Kick-off: balancing manipulator for fuel-tank test stations

Integrators who build leak-test stations for vehicle fuel tanks keep asking us for a floor-standing pneumatic balancing manipulator arm with a suction tool. One operator should take a tank from a pallet, turn it and set it in the test cabinet. Each integrator fits the arm to one customer's hall and tank, so the grip must be easy to rearrange on site. We plan 60 a year.

Tanks weigh up to 50 kg, with the centre of mass up to 80 mm below the top. The smooth top measures at least 1,100 x 550 mm and the outline at most 1,200 x 600 mm. Tops lie 300 to 1,200 mm above the floor, with tank centres up to 3 m from the column's axis, over 270°. In the cabinet the tank's centre sits 0.7 m behind the door, with 600 mm free above it. The operator must turn a tank half round in its own plane and tip it 90° on edge, to one side.

The rate is one tank every 90 seconds over two shifts. Guiding a loaded arm may take 60 N, and any hand control 180 N. People will lean on the handle with 300 N.

The dry indoor station offers air at 0.5 to 0.7 MPa and 24 V with 5 W. Suction must hold twice the tank's weight, and keep the tank for five minutes after the air fails (EN 13155). Losing air, power or a hose must not drop the arm. Stopped, it must resist a 60 N sideways push at its far end.

The floor has four M20 anchors on a 760 mm square. The base may cover 1 x 1 m. Crane girders pass at 3.7 m, and the site hoist takes 800 kg.

Build cost should stay under EUR 11,000. We cut, weld and machine steel; there is no money for casting patterns or moulds, and our laser stops at 25 mm plate.

# The design

**What the tank and the cabinet ask**

A 50 kg tank weighs 490 N. To enter the cabinet it must hang well in front of whatever carries it, and to turn half round it must clear that carrier: a 1,200 x 600 outline sweeps a radius of 671 mm. I put the tank's centre 940 mm ahead of the vertical drop tube, which leaves 806 mm to the tool's legs. That rules out a rope balancer, since a rope cannot take the offset moment. The arm has to be rigid.

Fully stretched, the tank hangs 3.65 m from the column. With about 200 kg of arm along the way, the column's foot sees roughly 6 kN m.

**Lifting without minding the reach**

A carriage sliding on the column is the obvious lift. With guides 0.4 m apart, 6 kN m presses each with 15 kN, and plain pads at a friction of 0.1 would hold back 3 kN. Ground rails with rollers would cure that, at a cost I want to avoid.

I choose a parallelogram instead: two links 1,300 long, 155 apart, carrying a head that stays upright. The lift torque then depends on the weights and the links' angle, not on where elbow and tool point. Beyond the head come a 1,300 forearm, a drop tube and the tool. The links swing from 29° down to 25° up, which raises the cups by 1300 x (sin 29° + sin 25°) = 1,180 mm.

**One cylinder on a short tail**

The tank asks 490 N x 1.3 m = 640 N m. The arm's own weight adds an estimated 2,245 N m. A counterweight for that on a 370 mm tail would weigh 620 kg, which the 800 kg hoist limit forbids.

So an air cylinder carries everything. It stands behind the column and pulls the tail down. With a 160 bore and 40 rod, 0.5 MPa gives 9,425 N x 0.37 m = 3,490 N m against 2,885. A 125 bore with the same rod gives only 2,040. Because the cylinder stands nearly upright, its lever shrinks with the load's lever. The balance pressure drifts by about 1.4% from end to end, or 2,885 / 1.3 x 0.7% = 16 N at the handle if set in the middle.

Two regulators hold the empty and the loaded pressure, and a throttled volume brings the change in over 2 s. A 16 mm rod through a trunnion in the tail ends the travel on polyurethane springs. Its foot stands on lugs 333 mm high, so that the rod stays short where the upper stop pushes it.

**Column, links and forearm**

Pedestal and column are 165 x 6 tube: 6 kN m over a section modulus of 115,000 mm³ is 52 MPa. The links are 80 x 80 x 5 tube. The forearm is 60 x 60 with an 8 mm wall, because 2.8 kN m at the edge of its elbow pad makes about 122 MPa. A 5 mm wall would see 165 MPa beside a weld that is loaded 160,000 times a year. Fatigue is still to be worked out before release: slewing half round swings the pedestal by 104 MPa, and each tank swings the forearm's weld by about 47. If the welds don't last, the tubes must be thicker.

Column and drop tube are each 300 mm longer than the lift asks. Without that the forearm's underside would come down to 1.70 m at the lowest position, head height, and a mark on the floor stops no blow. With it the underside stays at 2.00 m. The column is longer above the control boxes only, and the cylinder stands low, with a piston rod 300 mm longer. A taller pedestal would lift the key switch to 2.16 m and the lowering knob to 2.40 m; this way they are at 1.86 and 2.10 m.

**Joints that a hand can push**

With the elbow square to the links, 2.9 kN m twists them. Each link pivot has two bearings 83 mm apart, so the twist alone loads each with about 2.9 / (2 x 0.083) = 17.5 kN. Plain bushes would resist with 8 x 17.5 kN x 0.1 x 15 mm = 210 N m, which is 160 N at the head. Sealed spherical roller bearings 22206, with a static rating of 60 kN, avoid that and need no greasing.

Slew, elbow, swivel and roll each run in two opposed tapered bearings. The slew pair stands 158 mm apart and carries about 38 kN each. The elbow pair, 61 mm apart, is the tightest at about 47 kN.

Slew and elbow have disc brakes closed by 1,800 N springs and opened by air. At a friction of 0.28 the slew holds 1,800 x 2 x 0.28 x 0.193 = 195 N m, and the elbow 121. The swivel has only a sprung friction pad of 12 N m, so the tool stays where it is left.

**Tipping and turning the tank**

On edge, the tank's centre lies 132 + 80 = 212 mm from the roll axis and asks 104 N m. A 350 mm handwheel alone would need 594 N at its rim. A bought 5:1 planetary gearbox with a load-holding clutch, rated 195 N m, brings that to 119 N, or about 140 with losses, and the tank cannot run away.

Turning in the tank's own plane needs no gear. A handwheel sits directly on a hollow shaft in two 6005 bearings, and a sprung pin locks it. The pin comes out only while the tool lies level.

**A grip that the integrator can rearrange**

A welded tool frame would fit one tank. I use slotted aluminium profile, 60 x 60 for legs, rails and cross bars and 40 x 40 for the cup frame, so the cup brackets slide along their bars. Eight 125 mm cups cover 1,025 x 430 mm. They form two crosswise zones of four, each with its own ejector, check valve and 0.75 l reservoir. At -60 kPa, with about 112.5 mm of each cup effective, one zone holds 2,390 N. Cups of 80 mm would hold 980 N, twice the hanging tank, but on edge, at a friction of 0.5, only 490 N, its bare weight.

**When air or power goes**

Losing supply pressure blocks the cylinder and closes both brakes, while the vacuum stays. An air fuse at the cylinder shuts on a burst hose. A knob on the cylinder's check valve lowers the arm without air. A 24 V buffer battery keeps valve, lamp and buzzer working; they draw 3 W and 2 W.

**Sixty a year from plate, tube and bar**

At this volume, and without patterns, laser-cut plate and sawn tube welded together suit the cost aim better than castings. Faces, bores and dowel holes are machined after welding, so weld distortion does not reach the joints. The 35 mm floor plate is beyond our laser and is flame-cut; its thickness gives the M20 base bolts 30 mm of thread without nuts underneath. Spindles and pins are turned from 42CrMo4. Cylinders, valves, gearbox, bearings, handwheels and profile are bought from catalogues.

**Hoses past five joints**

Twelve small tubes leave the control box in one wrap, which runs over the fork, along both arms and down to the handle, with a loop at every joint. Swivel and elbow stop at 150° each way, so the hoses never wind up. Six air tubes, three for each ejector, go down the hollow turn shaft.

**Building and servicing it**

The floor plate is levelled and grouted first, then come pedestal, slew unit, column, fork, links and head. Cylinder, forearm and drop tube follow, then the tool's pre-built units. Link pins come out after two caps are unscrewed. The handle and the tool's roll unit are clamped on the drop tube with M10 bolts.

**Check against the brief**

The model that follows does not yet have the brakes asked for at the sideways push, and they hold up its release.

- Tank tops: met. The cup lips travel from 204 to 1,383 mm above the floor.
- Reach: met, 3.48 m at the lowest position, where it is shortest. Slew: met, 318°.
- Cabinet: met, 806 mm from tank centre to legs, and under 500 mm above the tank with the hose loop.
- Tank top area: met. With the tank centred on the turn shaft the cups need 1,025 x 485 mm, as they reach 180 + 62.5 = 242.5 mm to one side.
- Half turn: met, 324° in all. On edge: met to one side; the other way stops at 79°.
- Guiding force: to be tested. Balance drift takes about 16 N of the 60, and seal friction adds to it. Cylinder and booster may take 44 x 1.3 / 0.37 = 155 N at the piston, which their makers must confirm.
- Hand control: met on paper at about 140 N.
- 300 N on the handle: met, at most about 160 MPa in the 25 x 2.5 tube, which yields at 355, even if one half carries it all.
- Rate: to be tested.
- Air: met, the loaded arm needs 0.414 of the 0.5 MPa. Power: not shown, as valve and lamp take all 5 W; a valve of lower draw must make room for the battery's charger.
- Twice the weight: met hanging, even on one zone alone, with about 2,390 N at -60 kPa. On edge one zone holds 2,390 x 0.5 = 1,195 N, 2.4 times the tank, but that needs a friction of 0.5, to be tested.
- Five minutes: to be tested. At a leak of 0.04 l/min a zone falls from -85 to -60 kPa in about four and a half minutes, and to -12.5 kPa, where it just carries the hanging tank, in about thirteen.
- Failure of air, power or a hose: to be tested on the first arm. A leak under the fuse's 1,000 l/min could let the arm sink at up to 0.6 m/s; whether the booster makes up for it has to be calculated first.
- Sideways push: missed at the tank, where the swivel pad yields to 12 / 0.94 = 13 N and the slew brake to 53 N. At the drop tube the slew holds 72 N and the elbow 93 N. The swivel needs an air-released brake of 110 N m, which adds weight to the arm, and slew and elbow need springs of 3,000 N, with wider air cylinders and calipers. Even at the corner of a turned tank, 0.67 m beyond its centre, the swivel then holds 110 / 1.61 = 68 N, the elbow 69 and the slew 75. Still to be worked out are the swivel brake's place and weight, and the room for a wider cylinder at the elbow, where the 80 bore stands 10 mm from the head's cheeks.
- Base: met, 860 mm square on the 760 anchors. Height: open, about 3.63 m plus the grout. Mass: met, about 740 kg by the model's volumes, of which the floor plate, about 200 kg, is lifted by itself.
- Cost: not costed. Parts and hours must be priced against the EUR 11,000 before release.

Three of the open points need explaining. There is no lift brake, so a blocked arm still gives on its air, at the top by about 130 mm under 300 N with a tank and 155 mm without. I have to ask the buyers whether that will do; if not, the cylinder needs a rod lock. The swivel pad yields to about 17 N at the end of the handle until the swivel has its brake. The hose loop on top, at 3.63 m, leaves a gap of 70 mm to the girders, less the grout. It needs a clip on the head, and the gap must be measured once the arm is grouted in.

design.py (build123d, millimetres) builds the pieces and their assembly, and ends with product, the parts list, where each made piece names the folder of its shop programs. Its other words: bodies: what moves as one, the first standing still; joins: how the copies of a body hold; joints: a tree, each at 0 in the pose drawn; stops: copies that meet at the end of a range; loops: pins that close a linkage; couples: gears, screws, belts and cables; followers: pushed along until they touch; springs: their two ends; cables: drawn only; order: each copy with the way it comes from, and how far; show: about six seconds of the product at work; stands: false if it is held, hung or bolted down; mounted: what a wall, door or bench holds; carries: the load of its use; yearly: how many are made in a year; spec: the ratings, loads, sizes and flows of such a product; turn: leaves its place by turning; drives: what moves each axis; tools: tool points with their payload; unit: two parts of one bought reducer or screw. Part 1 of 6:

FILE: design.py
"""Column-mounted pneumatic balancing manipulator for 50 kg, with a rolling and turning suction tool."""

from collections import namedtuple
from functools import cache
from math import acos, asin, atan2, cos, degrees, hypot, radians, sin, tan

from build123d import *


# ---------------------------------------------------------------- pose and ranges
SLEW, LIFT, ELBOW, SWIVEL = -8, 2, -66, -95
LIFT_LOW, LIFT_HIGH = -29, 25  # from level

# ---------------------------------------------------------------- threads
PITCH = {4: 0.7, 5: 0.8, 6: 1, 8: 1.25, 10: 1.5, 12: 1.75, 16: 2, 20: 2.5}
CORE = {4: 3.3, 5: 4.2, 6: 5, 8: 6.8, 10: 8.5, 12: 10.2, 16: 14, 20: 17.5}
CLEAR = {4: 4.5, 5: 5.5, 6: 6.6, 8: 9, 10: 11, 12: 13.5, 16: 17.5, 20: 22}
HEXAGON = {8: (13, 5.3, 6.8), 10: (16, 6.4, 8.4), 12: (18, 7.5, 10.8), 16: (24, 10, 14.8), 20: (30, 12.5, 18)}  # flats, head, nut
SOCKET = {4: (7, 3), 5: (8.5, 4), 6: (10, 5), 8: (13, 6), 10: (16, 8), 12: (18, 10), 16: (24, 14)}  # head, key
COUNTERSINK = 22.4  # ISO 10642 M10
RELIEF, RELIEF_W = {10: 7.7, 20: 17.7, 25: 22.7}, 3  # DIN 76, for a pitch of 1.5
LEAD_IN, WELD_PLAY, PRESS = 0.5, 0.4, 0.04
Key = namedtuple("Key", "width height length depth")  # DIN 6885 A, with the depth of its seat

# ---------------------------------------------------------------- pedestal and column
FLOOR, FLOOR_T, ANCHOR_PITCH, JACK_PITCH = 860, 35, 760, (760, 640)  # anchor holes and levelling screws
BASE, BASE_T, BASE_PITCH = 680, 20, 550
BASE_TOP = FLOOR_T + BASE_T
COLUMN_D, COLUMN_WALL = 165, 6
GUSSET_W, GUSSET_H, GUSSET_T, GUSSET_HOLE = 240, 375, 12, 84
RIB_W, RIB_H, RIB_T = 46, 120, 8
FLANGE_D, FLANGE_T, FLANGE_BORE, FLANGE_PCD = 270, 15, 152.4, 240
FORK_BOLT_AT, TOP_RIB_AT, WELD_BEVEL, DOWEL_D, DOWEL_L, DOWEL_AT = 56, 17, 6, 10, 24, 135
PEDESTAL_Z, TURN_Z, FORK_Z = 1112, 1350, 2618  # the three flange joints; the forearm passes over people's heads
PEDESTAL_L = PEDESTAL_Z - FLANGE_T - BASE_TOP
COLUMN_L = FORK_Z - TURN_Z - 2 * FLANGE_T
DISC_T, SLEW_DISC_D, SLEW_DISC_Z = 6, 430, 1199
SLEW_PEG_R, SLEW_PEG_AT, SLEW_PEG_H = 155, 90, 28  # stop peg behind the housing
FINGER_X, FINGER_T, FINGER_W, FINGER_NECK, FINGER_TIP, FINGER_H = 135, 15, 110, 52, 20, 133
Buffer = namedtuple("Buffer", "d height thread stud z")  # z: above the disc
# A swing of 0.5 m/s at the handle brings 30 J to the slew's stop and 23 J to the elbow's; the buffers take it with 6 and 7 kN.
SLEW_BUFFER, ELBOW_BUFFER = Buffer(30, 30, 8, 9, 17), Buffer(30, 20, 8, 7.5, 17)  # on both sides of the stop fingers
PEG_D, SLEW_PEG_D, PEG_H, TALL_PEG_H, FINGER_GAP = 20, 30, 20, 22, 3  # sleeves on through bolts
PEG_BORE, SLEW_PEG_BORE = 10.2, 12.2
BRACKET_Z, BRACKET_L, BRACKET_W, BRACKET_T, WEB_H, WEB_T = 1480, 425, 130, 12, 92, 15
WEB_FOOT, WEB_SNIPE = BRACKET_Z - BRACKET_T - TURN_Z - FLANGE_T, 8  # the web's foot on the flange, between the two rear bolts
SADDLE, SADDLE_SPLIT, MOUNT_T, SADDLE_Z = 202, 2, 8, (1570, 1924)  # behind the boxes

# ---------------------------------------------------------------- swivel units
Bearing = namedtuple("Bearing", "bore outside width")
Washer = namedtuple("Washer", "outside thick tab reach")  # DIN 5406, with the width and reach of its inner tab
# Along the spindle from its flange's face: mouth and top of the housing, the two bearings, the spindle's end.
# Locknut and tab washer stand above the housing's rim, where a hook spanner and a drift reach them.
Unit = namedtuple("Unit", "bearing flange flange_t land mouth top first second end housing waist seal seal_t nut nut_t pitch washer")
SLEW_UNIT = Unit(Bearing(80, 125, 29), 148, 22, 95, 25, 227, 41, 199, 248, 152, 113, 95, 12, 105, 15, 2, Washer(112, 1.75, 10, 3.5))
ELBOW_UNIT = Unit(Bearing(60, 85, 17), 140, 16, 68, 22, 108, 31, 92, 124, 116, 78, 68, 8, 80, 11, 2, Washer(86, 1.5, 8, 2.5))
WRIST_UNIT = Unit(Bearing(45, 68, 15), 108, 14, 52, 18, 118, 27, 104, 132, 78, 62, 52, 8, 65, 10, 1.5, Washer(69, 1.25, 6, 2.5))
PILOT_D, PILOT_H, PILOT_PLAY = 40, 10, 0.4  # through the disc into the flange below it
SLEW_SCREW_PCD, SLEW_BORE, NIPPLE_AT, SLEW_BAND = 120, 25, 85, 156
COLLAR_D, COLLAR_H, CAP_PCD, CAP_SCREWS, CAP_H, CAP_ROOM, CAP_BORE, WRIST_PCD = 88, 12, 80, 6, 20, 15, 71, 90

# ---------------------------------------------------------------- brake calipers, from the disc's upper face
PAD_D, PAD_T, PAD_GAP, PAD_INSET, SHOE_T = 40, 5, 2, 22, 14
CALIPER_W, CALIPER_IN, CALIPER_OUT, CALIPER_T, JAW_T, JAW_SCREW_Y = 140, 50, 72, 10, 12, 57
# Released, a caliper hangs on the heads of four posts with its fixed pad FIXED_GAP under the disc; applied, it rises by that much.
SHIM_T, FIXED_GAP, FLOAT_ROOM = 1, 1, 3  # the shim sets the gap, and the room above the cylinder takes up wear
SHELF_Z, JAW_Z = 42, -DISC_T - PAD_T - FIXED_GAP
BRAKE_BODY, BRAKE_H, BRAKE_BORE, BRAKE_ROD, BRAKE_PILOT, BRAKE_SCREW_PITCH, BRAKE_SCREW_SUNK = 94, 70, 80, 20, 42, 72, 10  # ISO 21287 mounting square
BRAKE_SPRING = 1800  # N, with the pads on the disc
TIE_X, TIE_Y, POST_D, POST_PLAY, POST_HEAD, POST_HEAD_T = 27, 57, 16, 0.5, 22, 4
SHOE_GUIDE_Z, SHOE_GUIDE_T, SHOE_GUIDE_W, SHOE_GUIDE_IN, SHOE_PLAY = 9, 12, 80, 12, 0.3
CALIPER_TOP = SHELF_Z + CALIPER_T + BRAKE_H + FLOAT_ROOM + SHIM_T

# ---------------------------------------------------------------- parallelogram
PIVOT_Z, LINK_GAP, LINK_L, LINK, LINK_WALL = 2790, 155, 1300, 80, 5
TAIL_L, LIMIT_ARM, TAIL_T, TAIL_H, TAIL_R, TAIL_LAP = 370, 300, 10, 104, 46, 205
TAIL_RISE = 8  # the cylinder's pin stands above the link's line, which cancels the cylinder's lean
BOSS_D, BOSS_L, BOSS_BORE = 85, 108, 55  # between the cheeks
LINK_BEARING = Bearing(30, 62, 25)  # 22206: with the elbow square, 21 kN on a static rating of 60
SPACER_D, FORK_GAP, CHEEK_T, SLEEVE_RIM = 38, 112, 15, 2
FORK_W, FORK_TOP, FORK_RIB_X, FORK_RIB_W, FORK_RIB_H = 204, 285, 42, 50, 250
FORK_FOOT = FORK_Z + FLANGE_T - PIVOT_Z
FORK_TIES, HEAD_TIE, TIE_D = [(-68, -116), (-68, 260), (65, 250)], (0, 218), 16
PLUG_D, HEAD_PLUG, TAIL_PLUGS = 9, (105, 25), [(80, 0), (162, 0)]  # holes for plug welds
HEAD_SCREWS = [(x, z) for x in (65, 150) for z in (-32, 64)]  # they close the holes by which the welding jig holds each cheek
PIN_D, PIN_PLAY, PIN_SCREW_PITCH, PIN_CAP_D, PIN_CAP_T = 30, 0.02, 16, 44, 4
FORK_OUT, SHORT_PIN_L = FORK_GAP + 2 * CHEEK_T, LINK + 2 * TAIL_T
PIN_L = FORK_OUT + 2 * SLEEVE_RIM
HEAD_BACK, HEAD_FRONT, HEAD_FOOT, HEAD_TOP = -50, 168, -45, 238
ELBOW_X, ELBOW_DISC_Z, ELBOW_DISC_D, ELBOW_CAP_PCD = 105, -74, 284, 100
ELBOW_SCREWS = (64, 92)
ELBOW_STOP_T, ELBOW_BUFFER_X, STOP_HOLES, ELBOW_COLLAR = 16, 86, 12, (111, 88)  # stop finger, the slew's peg holes and the ring round the locknut
ELBOW_END, STOP_BLOCK_T, STOP_BLOCK_X, STOP_BLOCK_R, STOP_BLOCK_SCREW = 150, 25, 72, 97, (88, 9)  # the wedge on the disc that meets the buffers
BOTTOM_X, BOTTOM_H, BOTTOM_TIP, BOTTOM_TRAVEL, BOTTOM_SCREW_Y, PLUNGER_D = 80, 50, 70, 8, 22, 10  # a plunger valve in the fork, under the lower link

# ---------------------------------------------------------------- lift cylinder and limiter
FOOT_X, FOOT_Z, FOOT_LUG_T, EYE_H = -375, 1533, 15, 67
FOOT_GAP = SHORT_PIN_L - 2 * FOOT_LUG_T
BORE, ROD_D, STROKE, END_CAP, END_CAP_T, TIE_SQUARE, PISTON_T = 160, 40, 400, 180, 45, 140, 35  # ISO 15552 mounting square
BARREL_L = STROKE + PISTON_T + 2 * END_CAP_T
ROD_L, ROD_THREAD, KNUCKLE_L, KNUCKLE_W, KNUCKLE_GRIP = 907, 72, 115, 40, 50  # a long rod keeps the cylinder's knob within reach
LIMIT_X, LIMIT_FOOT_T, LIMIT_LUG_T, LIMIT_LUG_H, LIMIT_GAP = 75, 15, 12, 333, 22
LIMIT_ROD_L, ROD_END_L, ROD_END_GRIP, LIMIT_HOLE = 570, 64, 26, 16.3
LIMIT_D, LIMIT_THREADS = 16, (122, 93)  # threaded below and above; between them the rod is plain
TRUNNION_D, TRUNNION_FLATS, TRUNNION_FLAT_L, LIMIT_BUSH_D, LIMIT_BUSH_L = 38, 22, 78, 18, 20
LIFT_BUFFER_D, LIFT_BUFFER_BORE, LIFT_BUFFER_H, BUFFER_SEAT_T, BUFFER_WASHER_T, BUFFER_SCREW_PITCH = 50, 17, 25, 5, 6, 63  # between the tail plates
FUSE_SEAT, FUSE_L, FUSE_Z, PILOT_PORT = 36, 58, 22, (-24, 0, 46)  # the air fuse in the side of the check valve

# ---------------------------------------------------------------- forearm, drop tube, handle
FOREARM_L, FOREARM_BACK, ARM, ARM_WALL, FOREARM_WALL, FOREARM_R = 1300, 65, 60, 5, 8, 12
PAD_L, PAD_W, ARM_PAD_T = 130, 124, 24
SWIVEL_Z, STOP_DISC_D, SWIVEL_PEG_R, SWIVEL_PEG_AT, DROP_FLANGE_T = -72, 165, 68, 9.4, 12
DRAG_R, DRAG_TUBE_D, DRAG_PAD_D, DRAG_PAD_H = 71, 30, 20, 14  # a sprung lining in the swivel's stop finger
DRAG_SPRING_D, DRAG_WIRE, DRAG_SPRING_L, DRAG_FREE = 19.5, 3.5, -SWIVEL_Z - ARM / 2 - DRAG_PAD_H, 34.5
ROLL_Z, DROP_FOOT, FOOT_T = -1690, 62, 6
DROP_TOP = SWIVEL_Z - DISC_T - DROP_FLANGE_T
DROP_L = DROP_TOP - ROLL_Z - DROP_FOOT
CLAMP_W, CLAMP_H, CLAMP_T, CLAMP_BOLTS = 104, 80, 10, (76, 50)
HANDLE_Z, BRANCH, STUB_L, BRANCH_L, BRANCH_SLOPE = -1028, 50, 125, 425, 60
BLOCK_L, BLOCK_T = 80, 40
BAR_D, BAR_WALL, BAR_HALF, BAR_DEPTH, BAR_R = 25, 2.5, 420, 300, 50
BAR_HOLE = BAR_D + WELD_PLAY
BAR_SLEEVE_D, BAR_SLEEVE_WALL, BAR_COLLAR_L = 33.7, 4, 16  # round the bar, along each button box and beside the block
POD_L, POD_W, POD_H, POD_T, POD_END_T, POD_Y, POD_X, POD_DROP = 260, 110, 62, 2, 8, 200, -69, 17
POD_HOSE_HOLE = 22
BUTTON_PITCH, PANEL_HOLE = 56, 22.5  # IEC 60947-5-1 panel holes
BUNDLE_D, CONDUIT_D, CLIP_OFFSET = 28, 18, 24
LINK_CLIPS, FOREARM_CLIPS, DROP_CLIPS, BRANCH_CLIPS = (330, 980), (520, 1080), (440,), (200,)  # above the drop tube's clip the bundle is free to wind round the swivel
DROP_CONDUIT_CLIP, RAIL_CLIPS = 1200, (330, 620)

# ---------------------------------------------------------------- tool, from the roll axis
ROLL_FACE, CARRIER_T, ROLL_PLATE_W, ROLL_PLATE_T, ROLL_SCREW_Y = 62, 16, 290, 12, 125  # behind the rear frame
INDEX_DISC_D, INDEX_R, INDEX_PIN, INDEX_HOLE, INDEX_HOLES, INDEX_STROKE, NOSE_THREAD = 220, 92, 10, 10.5, 12, 10, 18  # pins and their cylinders
INDEX_SLOT = 13.5  # the holes are this long toward the centre, so that a disc a little off its axis still takes the pin
ROLL_STOP_R = 66  # two screw heads meet on this circle, inside the level valve's plunger
LEVEL_R, LEVEL_AT, LEVEL_CAM_H, LEVEL_LIFT, LEVEL_NOSE = 79.5, -135, 2.75, 2, 16  # a screw head on the disc presses a plunger valve while the tool lies level
GEAR_FLANGE_D, GEAR_FLANGE_T, GEAR_RECESS, GEAR_PILOT, GEAR_PCD, GEAR_SCREWS = 145, 16, 8, 100, 132, 8
GEAR_RATIO, GEAR_D, GEAR_L, GEAR_STAGE_L, GEAR_FOOT, CLUTCH_D, GEAR_BORE, GEAR_SEAT_L = 5, 115, 102, 66, 10, 84, 30, 36
GEAR_FACE = WRIST_UNIT.top + GEAR_RECESS
WHEEL_SEAT, WHEEL_BORE, WHEEL_HUB, BLACK_HUB, BLACK_DISH, BLACK_WHEEL_D, BRIGHT_WHEEL_D = GEAR_FACE + GEAR_L + 1, 18, 36, 22, -58, 350, 300
BIG, SMALL, SLOT_PITCH, SLOT_W, SLOT_LIP = 60, 40, 30, 8.2, 3
SLOT_DEEP, SUNK_D, CORE_TAP = {BIG: 9.2, SMALL: 12.2}, 14, 24  # screws into the cores, their heads sunk through the slots
SUNK = {side: deep + 0.3 for side, deep in SLOT_DEEP.items()}
LEG_L, LEG_FOOT, LEG_Y, CROSS_Z, LOW_CROSS_Z, RAIL_L = 450, -230, 290, 78, -15, 876
LEG_X = ROLL_FACE + ROLL_PLATE_T + BIG / 2
RAIL_X, CROSS_L = LEG_X + BIG / 2, 2 * LEG_Y - BIG
CORNER, CORNER_W, CORNER_T, CORNER_HOLE = 86, 58, 8, 56
BRIDGE_W, BRIDGE_T, BRIDGE_WINDOW_D, BRIDGE_WINDOW_Y, BRIDGE_SCREW_PITCH = 140, 10, 56, 200, 30  # three screws on each side of a window
TURN_X, BRIDGE_Z = RAIL_X + RAIL_L - BRIDGE_W / 2, CROSS_Z + BIG / 2
TURN_BEARING, TURN_PRESS = Bearing(25, 47, 12), 0.026  # in an N7 seat
TURN_HOUSING_D, TURN_LOW, TURN_HIGH, TURN_FLANGE_D, TURN_FLANGE_T, TURN_PCD = 58, 50, 138, 96, 8, 78
TURN_DISC_Z, TURN_HUB_D, TURN_HUB_TOP, TURN_PEG_R, TURN_BORE, TURN_NUT_T = 145, 60, 180, 64, 13, 10.5
TURN_KEY, ROLL_KEY, WHEEL_KEY, KEY_PLAY, TURN_SHOULDER = Key(8, 7, 56, 4), Key(8, 7, 32, 4), Key(6, 6, 16, 3.5), 0.06, 32
UNION_GRIP, UNION_L = 10, 36
FRAME_Z, HUB_PLATE, HUB_T, HUB_D, HUB_PCD = -25, (180, 130), 10, 84, 60  # hub under the bridge
OUTER_X, INNER_X, END_Y, TIE_BAR_Y, HUB_BAR_X, SLANT_X, SLANT = 250, -290, 525, 265, 70, -140, 55
SLANT_L = (SLANT_X - INNER_X) / cos(radians(SLANT))
INNER_Y = END_Y - SLANT_L * sin(radians(SLANT))
OUTER_MITRE, INNER_MITRE = SLANT / 2, (90 - SLANT) / 2
STRAP_T, STRAP_LAP, JOINING_PITCH, EJECTOR_Y = 5, 60, 40, 170
RESERVOIR_D, RESERVOIR_L, RESERVOIR_OUT, RESERVOIR_EAR = 70, 220, 43, 125  # beside the hub bars
CUP_D, CUP_H, CUP_REACH, CUP_BRACKET_T, CUP_TRAVEL = 125, 24, 75, 8, 10
# On each side: x, and the bar that carries it. The x add up to nought, so the cups are centred on the turn shaft
CUPS = [(125, END_Y), (-65, END_Y), (120, TIE_BAR_Y), (-180, TIE_BAR_Y)]
CUP_COUNT = 2 * len(CUPS)
ZONES = [(6, 4, 1, 7), (3, 5, 8, 2)]  # each ejector's cups lie crosswise, and are centred on the shaft by themselves
STEM_WASHER_T, STEM_SPIGOT, STEM_FLATS = 2, 1.5, 22  # the spigot centres the washer, and the collar has flats for a spanner
STEM_D, STEM_COLLAR_D, GUIDE_D, GUIDE_SLEEVE_D, GUIDE_H, GUIDE_FLANGE = 14, 26, 28, 17, 26, 4  # sprung stems
SPRING_L, SPRING_FREE, SPRING_D, SPRING_WIRE = 25, 32, 21, 1.6

# ---------------------------------------------------------------- control boxes
BOX_W, BOX_H, BOX_DEPTH, DOOR_DEPTH, DOOR_GAP, SHEET_T, BOX_Z, BOX_GAP = 250, 300, 129, 20, 1, 1.5, 1795, 2
BOX_SCREWS, PANEL, PANEL_T, PANEL_LIFT, PANEL_SPACER_D = (196, 246), (220, 270), 4, 7, 12  # inside the boxes
# Holes in the top and bottom walls: x, depth, diameter.
BUNDLE_HOLE, LAMP_HOLE, PASS_HOLE, INLET_HOLE, OUTLET_HOLE = (62, 85, 38), (-10, 90, PANEL_HOLE), (-10, 90, 38), (-34, 98, PANEL_HOLE), (-84, 102, 38)
GLAND_HOLE = (-104, 56, 12.5)
LOCK_X, LOCK_HOLE, KEY_SWITCH_Y, HINGE_Y, HINGE_D, KEEPER_Z = -70, (18, 64), -85, 95, 8, 118
TANK_D, TANK_L, TANK_X, TANK_Z, TANK_SCREWS = 150, 400, 40, 1750, (176, 200)
AIR_UNIT_Z, AIR_UNIT_PITCH, AIR_UNIT_EAR_Y = 1775, 150, 20
# The valves on the two panels: x, y, height, depth, each port with the diameter of its tube or wire, and a least width
GAUGE_D, GAUGE_H = 40, 18
FITTING = {2: 6, 4: 10, 6: 13, 8: 17, 12: 21, 14: 24, 16: 26, GAUGE_D: GAUGE_D}  # across a terminal, a push-in fitting M5, G1/8, G1/4, G3/8 or G1/2, or a gauge
Valve = namedtuple("Valve", "x y height depth ports width", defaults=[0])
VALVES = {
    "Grip valve": Valve(-52, 84, 24, 30, {"in": 6, "reset": 4, "out": 6, "set": 4}),
    "Brake valve": Valve(50, 84, 24, 30, {"slew": 6, "in": 6, "elbow": 6, "pilot": 4}),
    "Zone valve": Valve(0, 50, 30, 24, {"latched": 4, "set": 4, "lift": 4, "unload": 4, "check": 4, "zone 2": 4, "zone 1": 4, "set-down": 4, "button": 4, "both": 4, "run": 4}),
    "Load valve": Valve(-50, 16, 24, 30, {"latched": 4, "in": 4, "set": 4, "switch out": 2, "switch in": 2, "reset": 4, "out": 4}),
    "Release valve": Valve(58, 16, 24, 30, {"in": 4, "grip": 4, "blow-off": 4, "load": 4, "sense": 4}),
    "Signal manifold": Valve(-44, -18, 24, 24, {"load": 4, "grip": 6, "enable": 6, "switch": 4, "in": 8, "brake": 6}),
    "Enable valve": Valve(64, -18, 28, 30, {"in": 6, "-": 2, "+": 2, "out": 6}),
    "Pressure switch": Valve(-70, -55, 30, 30, {"air": 4, "out": 2, "in": 2}),
    "Vacuum switch": Valve(40, -55, 30, 30, {"in link": 2, "in": 2, "out link": 2, "out": 2, "both": 4}),
    "Fuse terminal": Valve(-68, -94, 36, 34, {"+ in": 2, "- in": 2, "- out": 2, "+ out": 2}),
    "Battery": Valve(44, -105, 54, 58, {"+ in": 2, "- lamp": 2, "+ warning": 2, "- in": 2, "- valve": 2, "+ key": 2}, 90),
    "Empty regulator": Valve(-55, 64, 50, 44, {"in": 6, "gauge": GAUGE_D, "out": 6}),
    "Load regulator": Valve(55, 64, 50, 44, {"out": 6, "gauge": GAUGE_D, "in": 6}),
    "Selector valve": Valve(52, 16, 28, 30, {"pilot": 4, "return": 6, "load": 6, "empty": 6, "out": 4}),
    "Set-down valve": Valve(-58, 16, 24, 30, {"in": 6, "out": 6, "pilot": 4, "sense": 4}),
    "Blocking valve": Valve(-52, -26, 40, 34, {"out": 16, "in": 16, "bleed": 6, "pilot": 4}),
    "Booster": Valve(60, -42, 66, 44, {"pilot": 4, "out": 16, "in": 12}),
    "Ramp valve": Valve(-40, -66, 26, 26, {"out": 4, "in": 4}, 60),
    "Manifold": Valve(4, -100, 30, 30, {"empty": 6, "booster": 12, "in": 14, "signals": 8, "load": 6}),
}
UPPER_VALVES, LOWER_VALVES, VALVE_EAR, PORT_GAP = list(VALVES)[:11], list(VALVES)[11:], 7, 3

ON_FLOOR = (Align.CENTER, Align.CENTER, Align.MIN)
HANGING = (Align.CENTER, Align.CENTER, Align.MAX)
CUT = Mode.SUBTRACT


# ================================================================ sketches and features used throughout
def aim(point, way, x=None):
    """A place at point whose z looks along way."""
    return Location(Plane(origin=point, x_dir=x, z_dir=way))


def ring(count, diameter, start=0):
    return list(PolarLocations(diameter / 2, count, start).local_locations)


def grid(along_x, along_y):
    return [Pos(i * along_x / 2, j * along_y / 2) for i in (-1, 1) for j in (-1, 1)]


def outline(points, plane=Plane.XY, radius=0):
    with BuildSketch(plane) as sketch:
        Polygon(*points, align=None)
        if radius:
            fillet(sketch.vertices(), radius)
    return sketch.sketch


def turned(points):
    """The half section of a round piece: (diameter, z) at each corner."""
    return outline([(d / 2, z) for d, z in points], Plane.XZ)


def box_section(side, wall, radius=None):
    """Square hollow section across X: cold formed to EN 10219, or with the corner radius of EN 10210."""
    radius = radius or 2 * wall
    with BuildSketch(Plane.YZ) as sketch:
        RectangleRounded(side, side, radius)
        RectangleRounded(side - 2 * wall, side - 2 * wall, radius - wall, mode=CUT)
    return sketch.sketch


def u_section(plane, width, depth, thick):
    """A sheet folded up on both sides, inside radius one thickness."""
    with BuildSketch(plane) as sketch:
        with Locations((0, depth)):
            RectangleRounded(width, 2 * depth, 2 * thick)
            RectangleRounded(width - 2 * thick, 2 * depth - 2 * thick, thick, mode=CUT)
            Rectangle(width, depth, align=(Align.CENTER, Align.MIN), mode=CUT)
    return sketch.sketch


def slot_profile(side):
    """Aluminium profile with 8 mm T-slots, across X: 40 x 40 with one slot a face, 60 x 60 with two."""
    wide, straight, floor, deep = *((10, 7.5, 5.3) if side == SMALL else (8.25, 5.2, 4.25)), SLOT_DEEP[side]
    half = [(side / 2 + 1, SLOT_W / 2), (side / 2 - SLOT_LIP, SLOT_W / 2), (side / 2 - SLOT_LIP, wide), (side / 2 - straight, wide), (side / 2 - deep, floor)]
    with BuildSketch(Plane.YZ) as sketch:
        RectangleRounded(side, side, 2)
        for offset in [0] if side == SMALL else [-SLOT_PITCH / 2, SLOT_PITCH / 2]:
            with PolarLocations(0, 4):
                Polygon(*[(u, offset + v) for u, v in half], *[(u, offset - v) for u, v in half[::-1]], align=None, mode=CUT)
        with GridLocations(SLOT_PITCH, SLOT_PITCH, 2, 2):
            Circle(3 if side == SMALL else CORE[8] / 2, mode=CUT)
        if side == SMALL:
            Circle(CORE[8] / 2, mode=CUT)
        else:
            Polygon(*[(i * u, i * v) for i in (1, -1) for u, v in ((20, -2), (20, 2), (2, 20), (-2, 20))], align=None, mode=CUT)
    return sketch.sketch


def holes(places, diameter):
    with Locations(*places):
        Hole(diameter / 2)


def blind(places, diameter, depth):
    with Locations(*places):
        Cylinder(diameter / 2, depth, align=HANGING, mode=CUT)


def stud(place, diameter, length, mode=Mode.ADD):
    with Locations(place):
        Cylinder(diameter / 2, length, align=ON_FLOOR, mode=mode)


def tapped(places, size, depth):
    """Blind threads into -z of each place, drilled three pitches deeper."""
    blind(places, size, depth)
    blind(places, CORE[size], depth + 3 * PITCH[size])


def mitre(x, angle, keep):
    """A saw cut through the axis at x, turned about z."""
    split(bisect_by=Plane(origin=(x, 0, 0), z_dir=(cos(radians(angle)), -sin(radians(angle)), 0)), keep=keep)


def keyseat(diameter, z, key):
    """A closed keyseat on the +x side of a shaft, centred on z."""
    with BuildSketch(Plane(origin=(diameter / 2 - key.depth, 0, z), x_dir=(0, 0, 1), z_dir=(1, 0, 0))) as sketch:
        SlotOverall(key.length, key.width)
    extrude(sketch.sketch, amount=key.depth + 1, mode=CUT)


def keyway_top(bore, key):
    return round(bore / 2 + key.height - key.depth + 0.3, 2)


def keyway(bore, key):
    """The way for a key through a hub, on its +x side."""
    Box(keyway_top(bore, key), key.width + KEY_PLAY, 1000, align=(Align.MIN, Align.CENTER, Align.CENTER), mode=CUT)


# ================================================================ pedestal
BASE_BOLTS = [Pos(i * BASE_PITCH / 2, j * BASE_PITCH / 2) for i in (-1, 0, 1) for j in (-1, 0, 1) if i or j]
FLANGE_BOLTS, DOWELS, JACKS = ring(8, FLANGE_PCD, 22.5), ring(2, FLANGE_PCD, DOWEL_AT), grid(*JACK_PITCH)
# The four slanting bolts of the fork stand clear of the welds of its cheeks and ribs
FORK_BOLTS = [Rot(0, 0, half + a) * Pos(FLANGE_PCD / 2, 0) for half in (0, 180) for a in (0, FORK_BOLT_AT, 90, 180 - FORK_BOLT_AT)]
FORK_DOWELS = ring(2, FLANGE_PCD, 160)


def make_floor_plate():
    with BuildPart() as piece:
        Box(FLOOR, FLOOR, FLOOR_T, align=ON_FLOOR)
        holes(BASE_BOLTS + JACKS, 20)
        holes(grid(ANCHOR_PITCH, ANCHOR_PITCH), CLEAR[20])
    return piece.part


def make_base_plate():
    with BuildPart() as piece:
        with BuildSketch():
            RectangleRounded(BASE, BASE, 8)
            Circle(20, mode=CUT)  # drain and vent of the tube
        extrude(amount=BASE_T)
        holes(BASE_BOLTS, CLEAR[20])
    return piece.part


def make_tube(outside, inside, length):
    with BuildPart() as piece:
        with BuildSketch():
            Circle(outside / 2)
            Circle(inside / 2, mode=CUT)
        extrude(amount=length)
    return piece.part


def make_pedestal_tube():
    return make_tube(COLUMN_D, COLUMN_D - 2 * COLUMN_WALL, PEDESTAL_L)


def make_gusset():
    with BuildPart() as piece:
        extrude(outline([(10, 0), (GUSSET_W, 0), (GUSSET_W, 15), (15, GUSSET_H), (0, GUSSET_H), (0, 10)]), amount=GUSSET_T)
        holes([(85, 85)], GUSSET_HOLE)
    return piece.part


def make_rib(width=RIB_W, height=RIB_H):
    """A stiffener whose inner corner is cut back to clear the weld."""
    with BuildPart() as piece:
        extrude(outline([(8, 0), (width, 0), (width, 8), (8, height), (0, height), (0, 8)]), amount=RIB_T)
    return piece.part


def make_flange(bolts=FLANGE_BOLTS, dowels=DOWELS):
    """The top face meets the next flange."""
    with BuildPart() as piece:
        Cylinder(FLANGE_D / 2, FLANGE_T, align=ON_FLOOR)
        holes([(0, 0)], FLANGE_BORE)
        holes(bolts, CLEAR[12])
        holes(dowels, DOWEL_D)
    return piece.part


def make_top_flange():
    return make_flange(FORK_BOLTS, FORK_DOWELS)


def make_housing_flange():
    """Its bore is bevelled from both faces, and welded right through to the slew housing."""
    with BuildPart() as piece:
        revolve(turned([(FLANGE_BORE + 2 * WELD_BEVEL, 0), (FLANGE_D, 0), (FLANGE_D, FLANGE_T), (FLANGE_BORE + 2 * WELD_BEVEL, FLANGE_T), (FLANGE_BORE, FLANGE_T - WELD_BEVEL), (FLANGE_BORE, WELD_BEVEL)]), Axis.Z)
        holes(FLANGE_BOLTS, CLEAR[12])
        holes(DOWELS, DOWEL_D)
    return piece.part


# ================================================================ swivel units
CAP_HOLES = ring(CAP_SCREWS, CAP_PCD, 30)


def housing_bore(unit):
    """The inside of a housing, from its top down to its mouth: two cup seats with lead-ins, and the waist between them."""
    seat, shoulder = unit.bearing.outside - PRESS, unit.first + unit.bearing.width
    return [(seat + 2, unit.top), (seat, unit.top - 1), (seat, unit.second), (unit.waist, unit.second), (unit.waist, shoulder), (seat, shoulder), (seat, unit.mouth + 1), (seat + 2, unit.mouth)]


def thread_root(unit):
    return unit.bearing.bore - 1.5 * unit.pitch


def thread_relief(unit):
    """It ends under the second bearing, so that the tab washer is centred on the thread."""
    end = unit.second + unit.bearing.width - 0.5
    return end - 4, end


def tab_way(unit):
    """Width, depth and start of the slot for the lock washer's tab."""
    width = unit.washer.tab + 1
    return width, unit.washer.reach + 0.5, unit.second + unit.bearing.width - width / 2 - 1


def spindle_section(unit):
    """From the pilot over flange, seal land and bearing seats to the locknut's thread; the first cone is pressed on, the second slides."""
    d, root, (low, high), pilot = unit.bearing.bore, thread_root(unit), thread_relief(unit), PILOT_D - PILOT_PLAY
    return [(pilot - 1, -PILOT_H), (pilot, LEAD_IN - PILOT_H), (pilot, 0), (unit.flange - 2, 0), (unit.flange, 1), (unit.flange, unit.flange_t - 1), (unit.flange - 2, unit.flange_t),
            (unit.land, unit.flange_t), (unit.land, unit.first - 1), (unit.land - 2, unit.first),
            (d + PRESS, unit.first), (d + PRESS, unit.first + unit.bearing.width), (d, unit.first + unit.bearing.width + 2), (d, low), (root, low), (root, high), (d, high),
            (d, unit.end - 1.5), (d - 3, unit.end)]


def tab_slot(unit):
    """The slot for the lock washer's tab, open toward the spindle's end."""
    width, depth, start = tab_way(unit)
    with BuildSketch(Plane(origin=(unit.bearing.bore / 2 - depth, 0, start + 20), x_dir=(0, 0, 1), z_dir=(1, 0, 0))) as sketch:
        SlotOverall(40, width)
    extrude(sketch.sketch, amount=depth + 1, mode=CUT)


# From the turning flange down: the shoulder that squares the brake disc, and the end of the band that carries it.
SLEW_SHOULDER = TURN_Z - FLANGE_T - SLEW_DISC_Z + DISC_T
SLEW_BAND_END = SLEW_SHOULDER + 10


def make_slew_housing():
    """Turned outside too: disc and flange slide on from either end, and the lower end is the pilot for the pedestal."""
    unit, d = SLEW_UNIT, SLEW_UNIT.housing
    with BuildPart() as piece:
        revolve(turned([(d - 2, unit.mouth), (d, unit.mouth + 1), (d, SLEW_SHOULDER), (SLEW_BAND, SLEW_SHOULDER), (SLEW_BAND, SLEW_BAND_END), (d, SLEW_BAND_END), (d, unit.top - 1), (d - 2, unit.top), *housing_bore(unit)]), Axis.Z)
        blind([aim((d / 2, 0, NIPPLE_AT), (1, 0, 0))], 8, d / 4)
    return piece.part


def make_slew_spindle():
    unit = SLEW_UNIT
    with BuildPart() as piece:
        revolve(turned([(SLEW_BORE, -PILOT_H), *spindle_section(unit), (SLEW_BORE, unit.end)]), Axis.Z)
        tab_slot(unit)
        holes(ring(8, SLEW_SCREW_PCD, 22.5), 12)
    return piece.part


def make_disc(outside, inside, pegs, bolt=10):
    """A brake or stop disc with holes for stop pegs."""
    with BuildPart() as piece:
        Cylinder(outside / 2, DISC_T, align=ON_FLOOR)
        holes([(0, 0)], inside)
        holes(pegs, CLEAR[bolt])
    return piece.part


def make_slew_disc():
    return make_disc(SLEW_DISC_D, FLANGE_BORE, ring(STOP_HOLES, 2 * SLEW_PEG_R), 12)


def make_turning_flange():
    with BuildPart() as piece:
        with BuildSketch():
            Circle(FLANGE_D / 2)
            Rectangle(FINGER_X + FINGER_T, FINGER_W, align=(Align.MIN, Align.CENTER))
        extrude(amount=FLANGE_T)
        holes([(0, 0)], PILOT_D)
        holes(FLANGE_BOLTS + ring(8, SLEW_SCREW_PCD, 22.5), CLEAR[12])
        holes(ring(2, FLANGE_PCD, -DOWEL_AT), DOWEL_D)
    return piece.part


SLEW_BUFFER_Y = SLEW_DISC_Z + SLEW_BUFFER.z - TURN_Z + FLANGE_T


def make_slew_finger():
    """Its tip is cut back on both sides for the buffers."""
    step = SLEW_BUFFER_Y + SLEW_BUFFER.d / 2 + 2
    half = [(FINGER_W / 2, 0), (FINGER_W / 2, -12), (FINGER_NECK / 2, step + 4), (FINGER_TIP / 2, step), (FINGER_TIP / 2, -FINGER_H)]
    with BuildPart() as piece:
        extrude(outline([(-x, y) for x, y in half] + half[::-1]), amount=FINGER_T)
        holes([aim((0, SLEW_BUFFER_Y, FINGER_T / 2), (1, 0, 0))], SLEW_BUFFER.thread)
    return piece.part


def make_finger_rib():
    return make_rib(36, 96)


def make_slew_stop_sleeve():
    return make_tube(SLEW_PEG_D, SLEW_PEG_BORE, SLEW_PEG_H)


def make_stop_sleeve():
    return make_tube(PEG_D, PEG_BORE, PEG_H)


def make_tall_stop_sleeve():
    return make_tube(PEG_D, PEG_BORE, TALL_PEG_H)


def make_elbow_housing():
    unit = ELBOW_UNIT
    with BuildPart() as piece:
        revolve(turned([(unit.housing, unit.mouth), (unit.housing, unit.top), *housing_bore(unit)]), Axis.Z)
        Box(2 * unit.housing, FORK_GAP, 3 * unit.top, mode=Mode.INTERSECT)  # two flats lie on the head's cheeks
        tapped([Pos(0, 0, unit.top) * place for place in ring(4, ELBOW_CAP_PCD, 45)], 6, 14)
    return piece.part


def make_elbow_collar():
    """Goes round the locknut once that is set, and carries the lid."""
    with BuildPart() as piece:
        add(make_tube(*ELBOW_COLLAR, CALIPER_TOP - ELBOW_UNIT.top))
        holes(ring(4, ELBOW_CAP_PCD, 45), CLEAR[6])
    return piece.part


def make_elbow_spindle():
    unit = ELBOW_UNIT
    with BuildPart() as piece:
        revolve(turned([(0, -PILOT_H), *spindle_section(unit), (0, unit.end)]), Axis.Z)
        tab_slot(unit)
        holes(grid(*ELBOW_SCREWS), 12)
    return piece.part


STOP_BLOCK_SCREWS = [Pos(STOP_BLOCK_SCREW[0], side * STOP_BLOCK_SCREW[1]) for side in (-1, 1)]


def make_elbow_disc():
    with BuildPart() as piece:
        add(make_disc(ELBOW_DISC_D, PILOT_D, STOP_BLOCK_SCREWS, 8))
        holes(grid(*ELBOW_SCREWS), CLEAR[12])
    return piece.part


def make_elbow_stop_block():
    """It lies beside the spindle's flange, where the disc is clamped; at each end of the swing a flank stands square to a buffer."""
    flank, face = radians(180 - ELBOW_END), ELBOW_STOP_T / 2 + ELBOW_BUFFER.height
    half = [(x, (x * sin(flank) - face) / cos(flank)) for x in (STOP_BLOCK_X, STOP_BLOCK_R + 1)]
    with BuildPart() as piece:
        with BuildSketch():
            Polygon(*[(x, -y) for x, y in half], *half[::-1], align=None)
            Circle(STOP_BLOCK_R, mode=Mode.INTERSECT)
        extrude(amount=STOP_BLOCK_T)
        holes(STOP_BLOCK_SCREWS, 8)
    return piece.part


def make_elbow_finger():
    """Reaches round the spindle's flange, down to the stop block; x from the elbow axis, y from the disc."""
    root, low, tip = ELBOW_UNIT.housing / 2, ELBOW_UNIT.mouth, ELBOW_BUFFER_X + ELBOW_BUFFER.d / 2
    with BuildPart() as piece:
        extrude(outline([(root, low), (STOP_BLOCK_X, low - 2), (STOP_BLOCK_X, FINGER_GAP), (tip, FINGER_GAP), (tip, 24), (78, 37), (66, 50), (root, 50)]), amount=ELBOW_STOP_T)
        holes([(ELBOW_BUFFER_X, ELBOW_BUFFER.z)], ELBOW_BUFFER.thread)
    return piece.part


def make_wrist_housing():
    """One housing serves the swivel and the roll axis."""
    unit = WRIST_UNIT
    low, high = unit.mouth + COLLAR_H, unit.top - COLLAR_H
    with BuildPart() as piece:
        revolve(turned([(COLLAR_D, unit.mouth), (COLLAR_D, low), (unit.housing, low), (unit.housing, high), (COLLAR_D, high), (COLLAR_D, unit.top), *housing_bore(unit)]), Axis.Z)
        tapped([Pos(0, 0, unit.top) * place for place in CAP_HOLES], 4, 8)
    return piece.part


def make_swivel_spindle():
    unit = WRIST_UNIT
    with BuildPart() as piece:
        revolve(turned([(0, -PILOT_H), *spindle_section(unit), (0, unit.end)]), Axis.Z)
        tab_slot(unit)
        holes(ring(4, WRIST_PCD), 10)
    return piece.part


GEAR_END = WRIST_UNIT.end + GEAR_SEAT_L


def make_roll_spindle():
    """Its keyed end stands in the hollow output of the gearbox."""
    unit, d = WRIST_UNIT, GEAR_BORE - 0.02
    with BuildPart() as piece:
        revolve(turned([(0, -PILOT_H), *spindle_section(unit), (d, unit.end), (d, GEAR_END - 1), (d - 2, GEAR_END), (0, GEAR_END)]), Axis.Z)
        tab_slot(unit)
        keyseat(GEAR_BORE, unit.end + GEAR_SEAT_L / 2, ROLL_KEY)
        holes(ring(4, WRIST_PCD, 45), 10)
    return piece.part


GEAR_HOLES = ring(GEAR_SCREWS, GEAR_PCD, 180 / GEAR_SCREWS)


def make_gear_flange():
    """Welded round the roll housing's rear collar; its recess centres the gearbox and leaves room for the locknut's spanner."""
    bore, floor = COLLAR_D + WELD_PLAY, GEAR_FLANGE_T - GEAR_RECESS
    with BuildPart() as piece:
        revolve(turned([(bore, 0), (GEAR_FLANGE_D, 0), (GEAR_FLANGE_D, GEAR_FLANGE_T), (GEAR_PILOT + 1, GEAR_FLANGE_T), (GEAR_PILOT, GEAR_FLANGE_T - LEAD_IN), (GEAR_PILOT, floor), (bore, floor)]), Axis.Z)
        holes(GEAR_HOLES, 6)
    return piece.part


def make_swivel_cap():
    """A cup over the locknut."""
    with BuildPart() as piece:
        revolve(turned([(CAP_BORE, 0), (COLLAR_D, 0), (COLLAR_D, CAP_H), (0, CAP_H), (0, CAP_ROOM), (CAP_BORE, CAP_ROOM)]), Axis.Z)
        holes(CAP_HOLES, CLEAR[4])
        holes([(0, CLIP_OFFSET)], 5)
    return piece.part


def make_stop_disc():
    with BuildPart() as piece:
        add(make_disc(STOP_DISC_D, PILOT_D, [Rot(0, 0, side * SWIVEL_PEG_AT) * Pos(SWIVEL_PEG_R, 0) for side in (1, -1)]))
        holes(ring(4, WRIST_PCD), CLEAR[10])
    return piece.part


def make_swivel_finger():
    """Stands under the forearm; the pegs meet its outside, and its bore guides the drag pad."""
    return make_tube(DRAG_TUBE_D, DRAG_PAD_D + 0.2, -SWIVEL_Z - ARM / 2 - FINGER_GAP)


def make_drag_spring():
    return make_tube(DRAG_SPRING_D, DRAG_SPRING_D - 2 * DRAG_WIRE, DRAG_SPRING_L)


# ================================================================ brake calipers
SLEW_PAD_R, ELBOW_PAD_R = SLEW_DISC_D / 2 - PAD_INSET, ELBOW_DISC_D / 2 - PAD_INSET
TIE_BOLTS, BRAKE_SCREWS = grid(2 * TIE_X, 2 * TIE_Y), grid(BRAKE_SCREW_PITCH, BRAKE_SCREW_PITCH)
CALIPER_BACK_X, POST_L = CALIPER_OUT - JAW_T - 3, CALIPER_TOP - SHIM_T - SHELF_Z
JAW_SCREWS = [Pos(CALIPER_BACK_X + JAW_T / 2, side * JAW_SCREW_Y) for side in (-1, 1)]


def make_caliper_shelf():
    with BuildPart() as piece:
        extrude(outline([(-CALIPER_IN, -CALIPER_W / 2), (CALIPER_OUT, -CALIPER_W / 2), (CALIPER_OUT, CALIPER_W / 2), (-CALIPER_IN, CALIPER_W / 2)], radius=3), amount=CALIPER_T)
        holes([(0, 0)], BRAKE_PILOT + PILOT_PLAY)
        holes(TIE_BOLTS, POST_D + POST_PLAY)
        holes(BRAKE_SCREWS, 8)
    return piece.part


def make_caliper_back():
    with BuildPart() as piece:
        Box(CALIPER_W - 6, SHELF_Z - JAW_Z, JAW_T, align=ON_FLOOR)
        holes([(-32, 2), (32, 2)], 30)
        tapped([aim((side * JAW_SCREW_Y, (JAW_Z - SHELF_Z) / 2, JAW_T / 2), (0, -1, 0)) for side in (-1, 1)], 6, 12)
    return piece.part


def make_caliper_jaw():
    """Cut back so that the guide posts pass it from below. Two screws draw it square against the back, where it is welded."""
    half = [(-PAD_D / 2, 24), (42, 44), (54, CALIPER_W / 2), (CALIPER_OUT, CALIPER_W / 2)]
    with BuildPart() as piece:
        extrude(outline([(x, -y) for x, y in half] + half[::-1], radius=3), amount=JAW_T)
        holes(JAW_SCREWS, CLEAR[6])
    return piece.part


def make_shoe_guide():
    """A fork round the shoe, which passes the pad's drag to the caliper's back and keeps it off the piston rod; the stop pegs pass its open side."""
    half = [(-SHOE_GUIDE_IN, SHOE_GUIDE_W / 2), (PAD_D / 2, SHOE_GUIDE_W / 2), (CALIPER_BACK_X, 15)]
    with BuildPart() as piece:
        extrude(outline([(x, -y) for x, y in half] + half[::-1]), amount=SHOE_GUIDE_T)
        holes([(0, 0)], PAD_D + SHOE_PLAY)
    return piece.part


def make_guide_post():
    """The caliper's shelf slides on it and rests on its head."""
    with BuildPart() as piece:
        revolve(turned([(0, -POST_HEAD_T), (POST_HEAD, -POST_HEAD_T), (POST_HEAD, 0), (POST_D, 0), (POST_D, POST_L - LEAD_IN), (POST_D - 1, POST_L), (0, POST_L)]), Axis.Z)
        tapped([(0, 0, POST_L)], 10, 18)
    return piece.part


def make_slew_caliper_plate():
    """Hangs on two bolts of the turning flange."""
    bolts = [(FLANGE_PCD / 2 * cos(radians(22.5)) - SLEW_PAD_R, side * FLANGE_PCD / 2 * sin(radians(22.5))) for side in (-1, 1)]
    inner, half = bolts[0][0] - 18, CALIPER_W / 2
    with BuildPart() as piece:
        extrude(outline([(inner, -half), (CALIPER_IN, -half), (CALIPER_IN, half), (inner, half)], radius=6), amount=CALIPER_T)
        holes(TIE_BOLTS, CLEAR[10])
        holes(bolts, CLEAR[12])
    return piece.part


def make_elbow_caliper_plate():
    """Its narrow end lies between the head's cheeks, as the lid of the elbow housing."""
    inner, neck, lid = -ELBOW_PAD_R - 54, -CALIPER_IN + 2, FORK_GAP / 2 - 1
    half = [(inner, lid), (neck, lid), (neck, CALIPER_W / 2), (CALIPER_IN, CALIPER_W / 2)]
    with BuildPart() as piece:
        extrude(outline([(x, -y) for x, y in half] + half[::-1], radius=6), amount=CALIPER_T)
        holes(TIE_BOLTS, CLEAR[10])
        holes([Pos(-ELBOW_PAD_R, 0) * place for place in ring(4, ELBOW_CAP_PCD, 45)], CLEAR[6])
    return piece.part


def make_caliper_shim():
    with BuildPart() as piece:
        with BuildSketch():
            RectangleRounded(2 * TIE_X + 24, CALIPER_W - 2, 6)
        extrude(amount=SHIM_T)
        holes(TIE_BOLTS, CLEAR[10])
    return piece.part


def make_brake_shoe():
    with BuildPart() as piece:
        revolve(turned([(0, 0), (PAD_D, 0), (PAD_D, SHOE_T - 1), (PAD_D - 2, SHOE_T), (RELIEF[10], SHOE_T), (RELIEF[10], SHOE_T + RELIEF_W), (10, SHOE_T + RELIEF_W), (10, SHOE_T + 13), (8, SHOE_T + 14), (0, SHOE_T + 14)]), Axis.Z)
    return piece.part


# ================================================================ turning column and fork
def make_column_tube():
    return make_tube(COLUMN_D, COLUMN_D - 2 * COLUMN_WALL, COLUMN_L)


def make_bracket_top():
    with BuildPart() as piece:
        with BuildSketch():
            Rectangle(BRACKET_L - 60, BRACKET_W, align=(Align.MIN, Align.CENTER))
            with Locations((BRACKET_L, 0)):
                Circle(COLUMN_D / 2, mode=CUT)
        extrude(amount=BRACKET_T)
    return piece.part


def make_bracket_web():
    """Its foot stands on the column's flange as the fourth rib, so that the cylinder's pull does not bend the tube's wall."""
    length = BRACKET_L - COLUMN_D / 2
    toe, step = length - RIB_W, WEB_FOOT - WEB_H
    foot = [(toe - step, -WEB_H), (toe, -WEB_FOOT), (length - WEB_SNIPE, -WEB_FOOT), (length, WEB_SNIPE - WEB_FOOT)]
    with BuildPart() as piece:
        extrude(outline([(0, 0), (0, -52), (66, -WEB_H), *foot, (length, 0)]), amount=WEB_T)
    return piece.part


def make_lug(width, height, radius, thick, hole):
    with BuildPart() as piece:
        with BuildSketch():
            Polygon((-width / 2, -height), (width / 2, -height), (radius, 0), (-radius, 0), align=None)
            Circle(radius)
        extrude(amount=thick)
        holes([(0, 0)], hole)
    return piece.part


def make_foot_lug():
    return make_lug(76, FOOT_Z - BRACKET_Z, 30, FOOT_LUG_T, PIN_D)

def make_saddle():
    """Half of a collar: it is laid on the tube from the side, whatever the tube's tolerance."""
    with BuildPart() as piece:
        with BuildSketch():
            Polygon((-SADDLE / 2, -SADDLE / 2), (SADDLE / 2, -SADDLE / 2), (SADDLE / 2, -SADDLE_SPLIT / 2), (-SADDLE / 2, -SADDLE_SPLIT / 2), align=None)
            Circle((COLUMN_D + WELD_PLAY) / 2, mode=CUT)
        extrude(amount=MOUNT_T)
    return piece.part


BOX_CENTRES = [(BOX_H + BOX_GAP) / 2, -(BOX_H + BOX_GAP) / 2]


def make_box_mount():
    with BuildPart() as piece:
        with BuildSketch():
            RectangleRounded(BOX_W - 16, 2 * BOX_H - 20, 8)
            with GridLocations(0, BOX_H - 130, 1, 2):
                RectangleRounded(130, 80, 15, mode=CUT)
        extrude(amount=MOUNT_T)
        holes([Pos(0, y) * place for y in BOX_CENTRES for place in grid(*BOX_SCREWS)], 6)
    return piece.part


def make_tank_mount():
    with BuildPart() as piece:
        with BuildSketch():
            RectangleRounded(TANK_SCREWS[0] + 40, SADDLE_Z[1] - SADDLE_Z[0] + 26, 8)
            RectangleRounded(100, 260, 15, mode=CUT)
        extrude(amount=MOUNT_T)
        holes(grid(*TANK_SCREWS), 8)
    return piece.part


AIR_UNIT_SCREWS = [Pos(side * AIR_UNIT_PITCH / 2, AIR_UNIT_EAR_Y) for side in (-1, 1)]


def make_air_unit_strap():
    with BuildPart() as piece:
        with Locations((0, AIR_UNIT_EAR_Y)):
            Box(SADDLE, 36, MOUNT_T, align=ON_FLOOR)
        holes(AIR_UNIT_SCREWS, 6)
    return piece.part


BOTTOM_SCREWS = [Pos(0, side * BOTTOM_SCREW_Y) for side in (-1, 1)]


def make_fork_flange():
    with BuildPart() as piece:
        Cylinder(FLANGE_D / 2, FLANGE_T, align=ON_FLOOR)
        holes(FORK_BOLTS, CLEAR[12])
        holes(FORK_DOWELS, DOWEL_D)
        holes([Pos(BOTTOM_X, 0) * place for place in BOTTOM_SCREWS], 5)
    return piece.part


def make_fork_cheek():
    half = FORK_W / 2
    with BuildPart() as piece:
        with BuildSketch() as sketch:
            Polygon((-half, FORK_FOOT), (half, FORK_FOOT), (half, FORK_TOP), (-half, FORK_TOP), align=None)
            fillet(sketch.vertices().group_by(Axis.Y)[-1], 42)
        extrude(amount=CHEEK_T)
        holes([(0, 0), (0, LINK_GAP)], SPACER_D)
        holes(FORK_TIES, PLUG_D)
    return piece.part


def make_fork_rib():
    return make_rib(FORK_RIB_W, FORK_RIB_H)


def make_cheek_tie():
    with BuildPart() as piece:
        Cylinder(TIE_D / 2, FORK_GAP, align=ON_FLOOR)
    return piece.part


# ================================================================ links, pivots and head
def make_link_tube(clips):
    with BuildPart() as piece:
        extrude(box_section(LINK, LINK_WALL), amount=LINK_L)
        holes([aim((x, 0, 0), (0, 1, 0)) for x in (0, LINK_L)], BOSS_D)
        if clips:
            blind([(x, 0, LINK / 2) for x in clips], 5, LINK_WALL)
        blind([(LINK_L / 2, 0, LINK_WALL - LINK / 2)], 6, LINK_WALL)  # vent
    return piece.part


def make_upper_link():
    return make_link_tube(LINK_CLIPS)


def make_lower_link():
    return make_link_tube([])


def make_link_boss():
    seat, deep, half = LINK_BEARING.outside - PRESS, BOSS_L / 2 - LINK_BEARING.width, BOSS_L / 2
    end = [(BOSS_D, half - 1), (BOSS_D - 2, half), (seat + 1, half), (seat, half - LEAD_IN), (seat, deep), (BOSS_BORE, deep)]
    with BuildPart() as piece:
        revolve(turned(end + [(d, -z) for d, z in end[::-1]]), Axis.Z)
    return piece.part


def make_tail_plate():
    with BuildPart() as piece:
        with BuildSketch():
            Polygon((-TAIL_L, TAIL_RISE - TAIL_R), (0, -TAIL_H / 2), (TAIL_LAP, -TAIL_R), (TAIL_LAP, TAIL_R), (0, TAIL_H / 2), (-TAIL_L, TAIL_RISE + TAIL_R), align=None)
            with Locations((-TAIL_L, TAIL_RISE)):
                Circle(TAIL_R)
        extrude(amount=TAIL_T)
        holes([(0, 0)], BOSS_D + WELD_PLAY)
        holes([(-TAIL_L, TAIL_RISE)], PIN_D)
        holes([(-LIMIT_ARM, TAIL_RISE)], TRUNNION_D)
        holes(TAIL_PLUGS, PLUG_D)
    return piece.part


PIN_SCREWS = [Pos(side * PIN_SCREW_PITCH / 2, 0) for side in (-1, 1)]


def make_pin(length, d=PIN_D - PIN_PLAY):
    half = length / 2
    with BuildPart() as piece:
        revolve(turned([(0, -half), (d - 2, -half), (d, 1 - half), (d, half - 1), (d - 2, half), (0, half)]), Axis.Z)
        tapped([Rot(turn, 0, 0) * Pos(0, 0, half) * place for turn in (0, 180) for place in PIN_SCREWS], 6, 14)
    return piece.part


def make_link_pin():
    return make_pin(PIN_L)


def make_cylinder_pin():
    return make_pin(SHORT_PIN_L)


TRUNNION_L = SHORT_PIN_L + 0.6
BUFFER_SCREWS = [Pos(0, side * BUFFER_SCREW_PITCH / 2) for side in (-1, 1)]
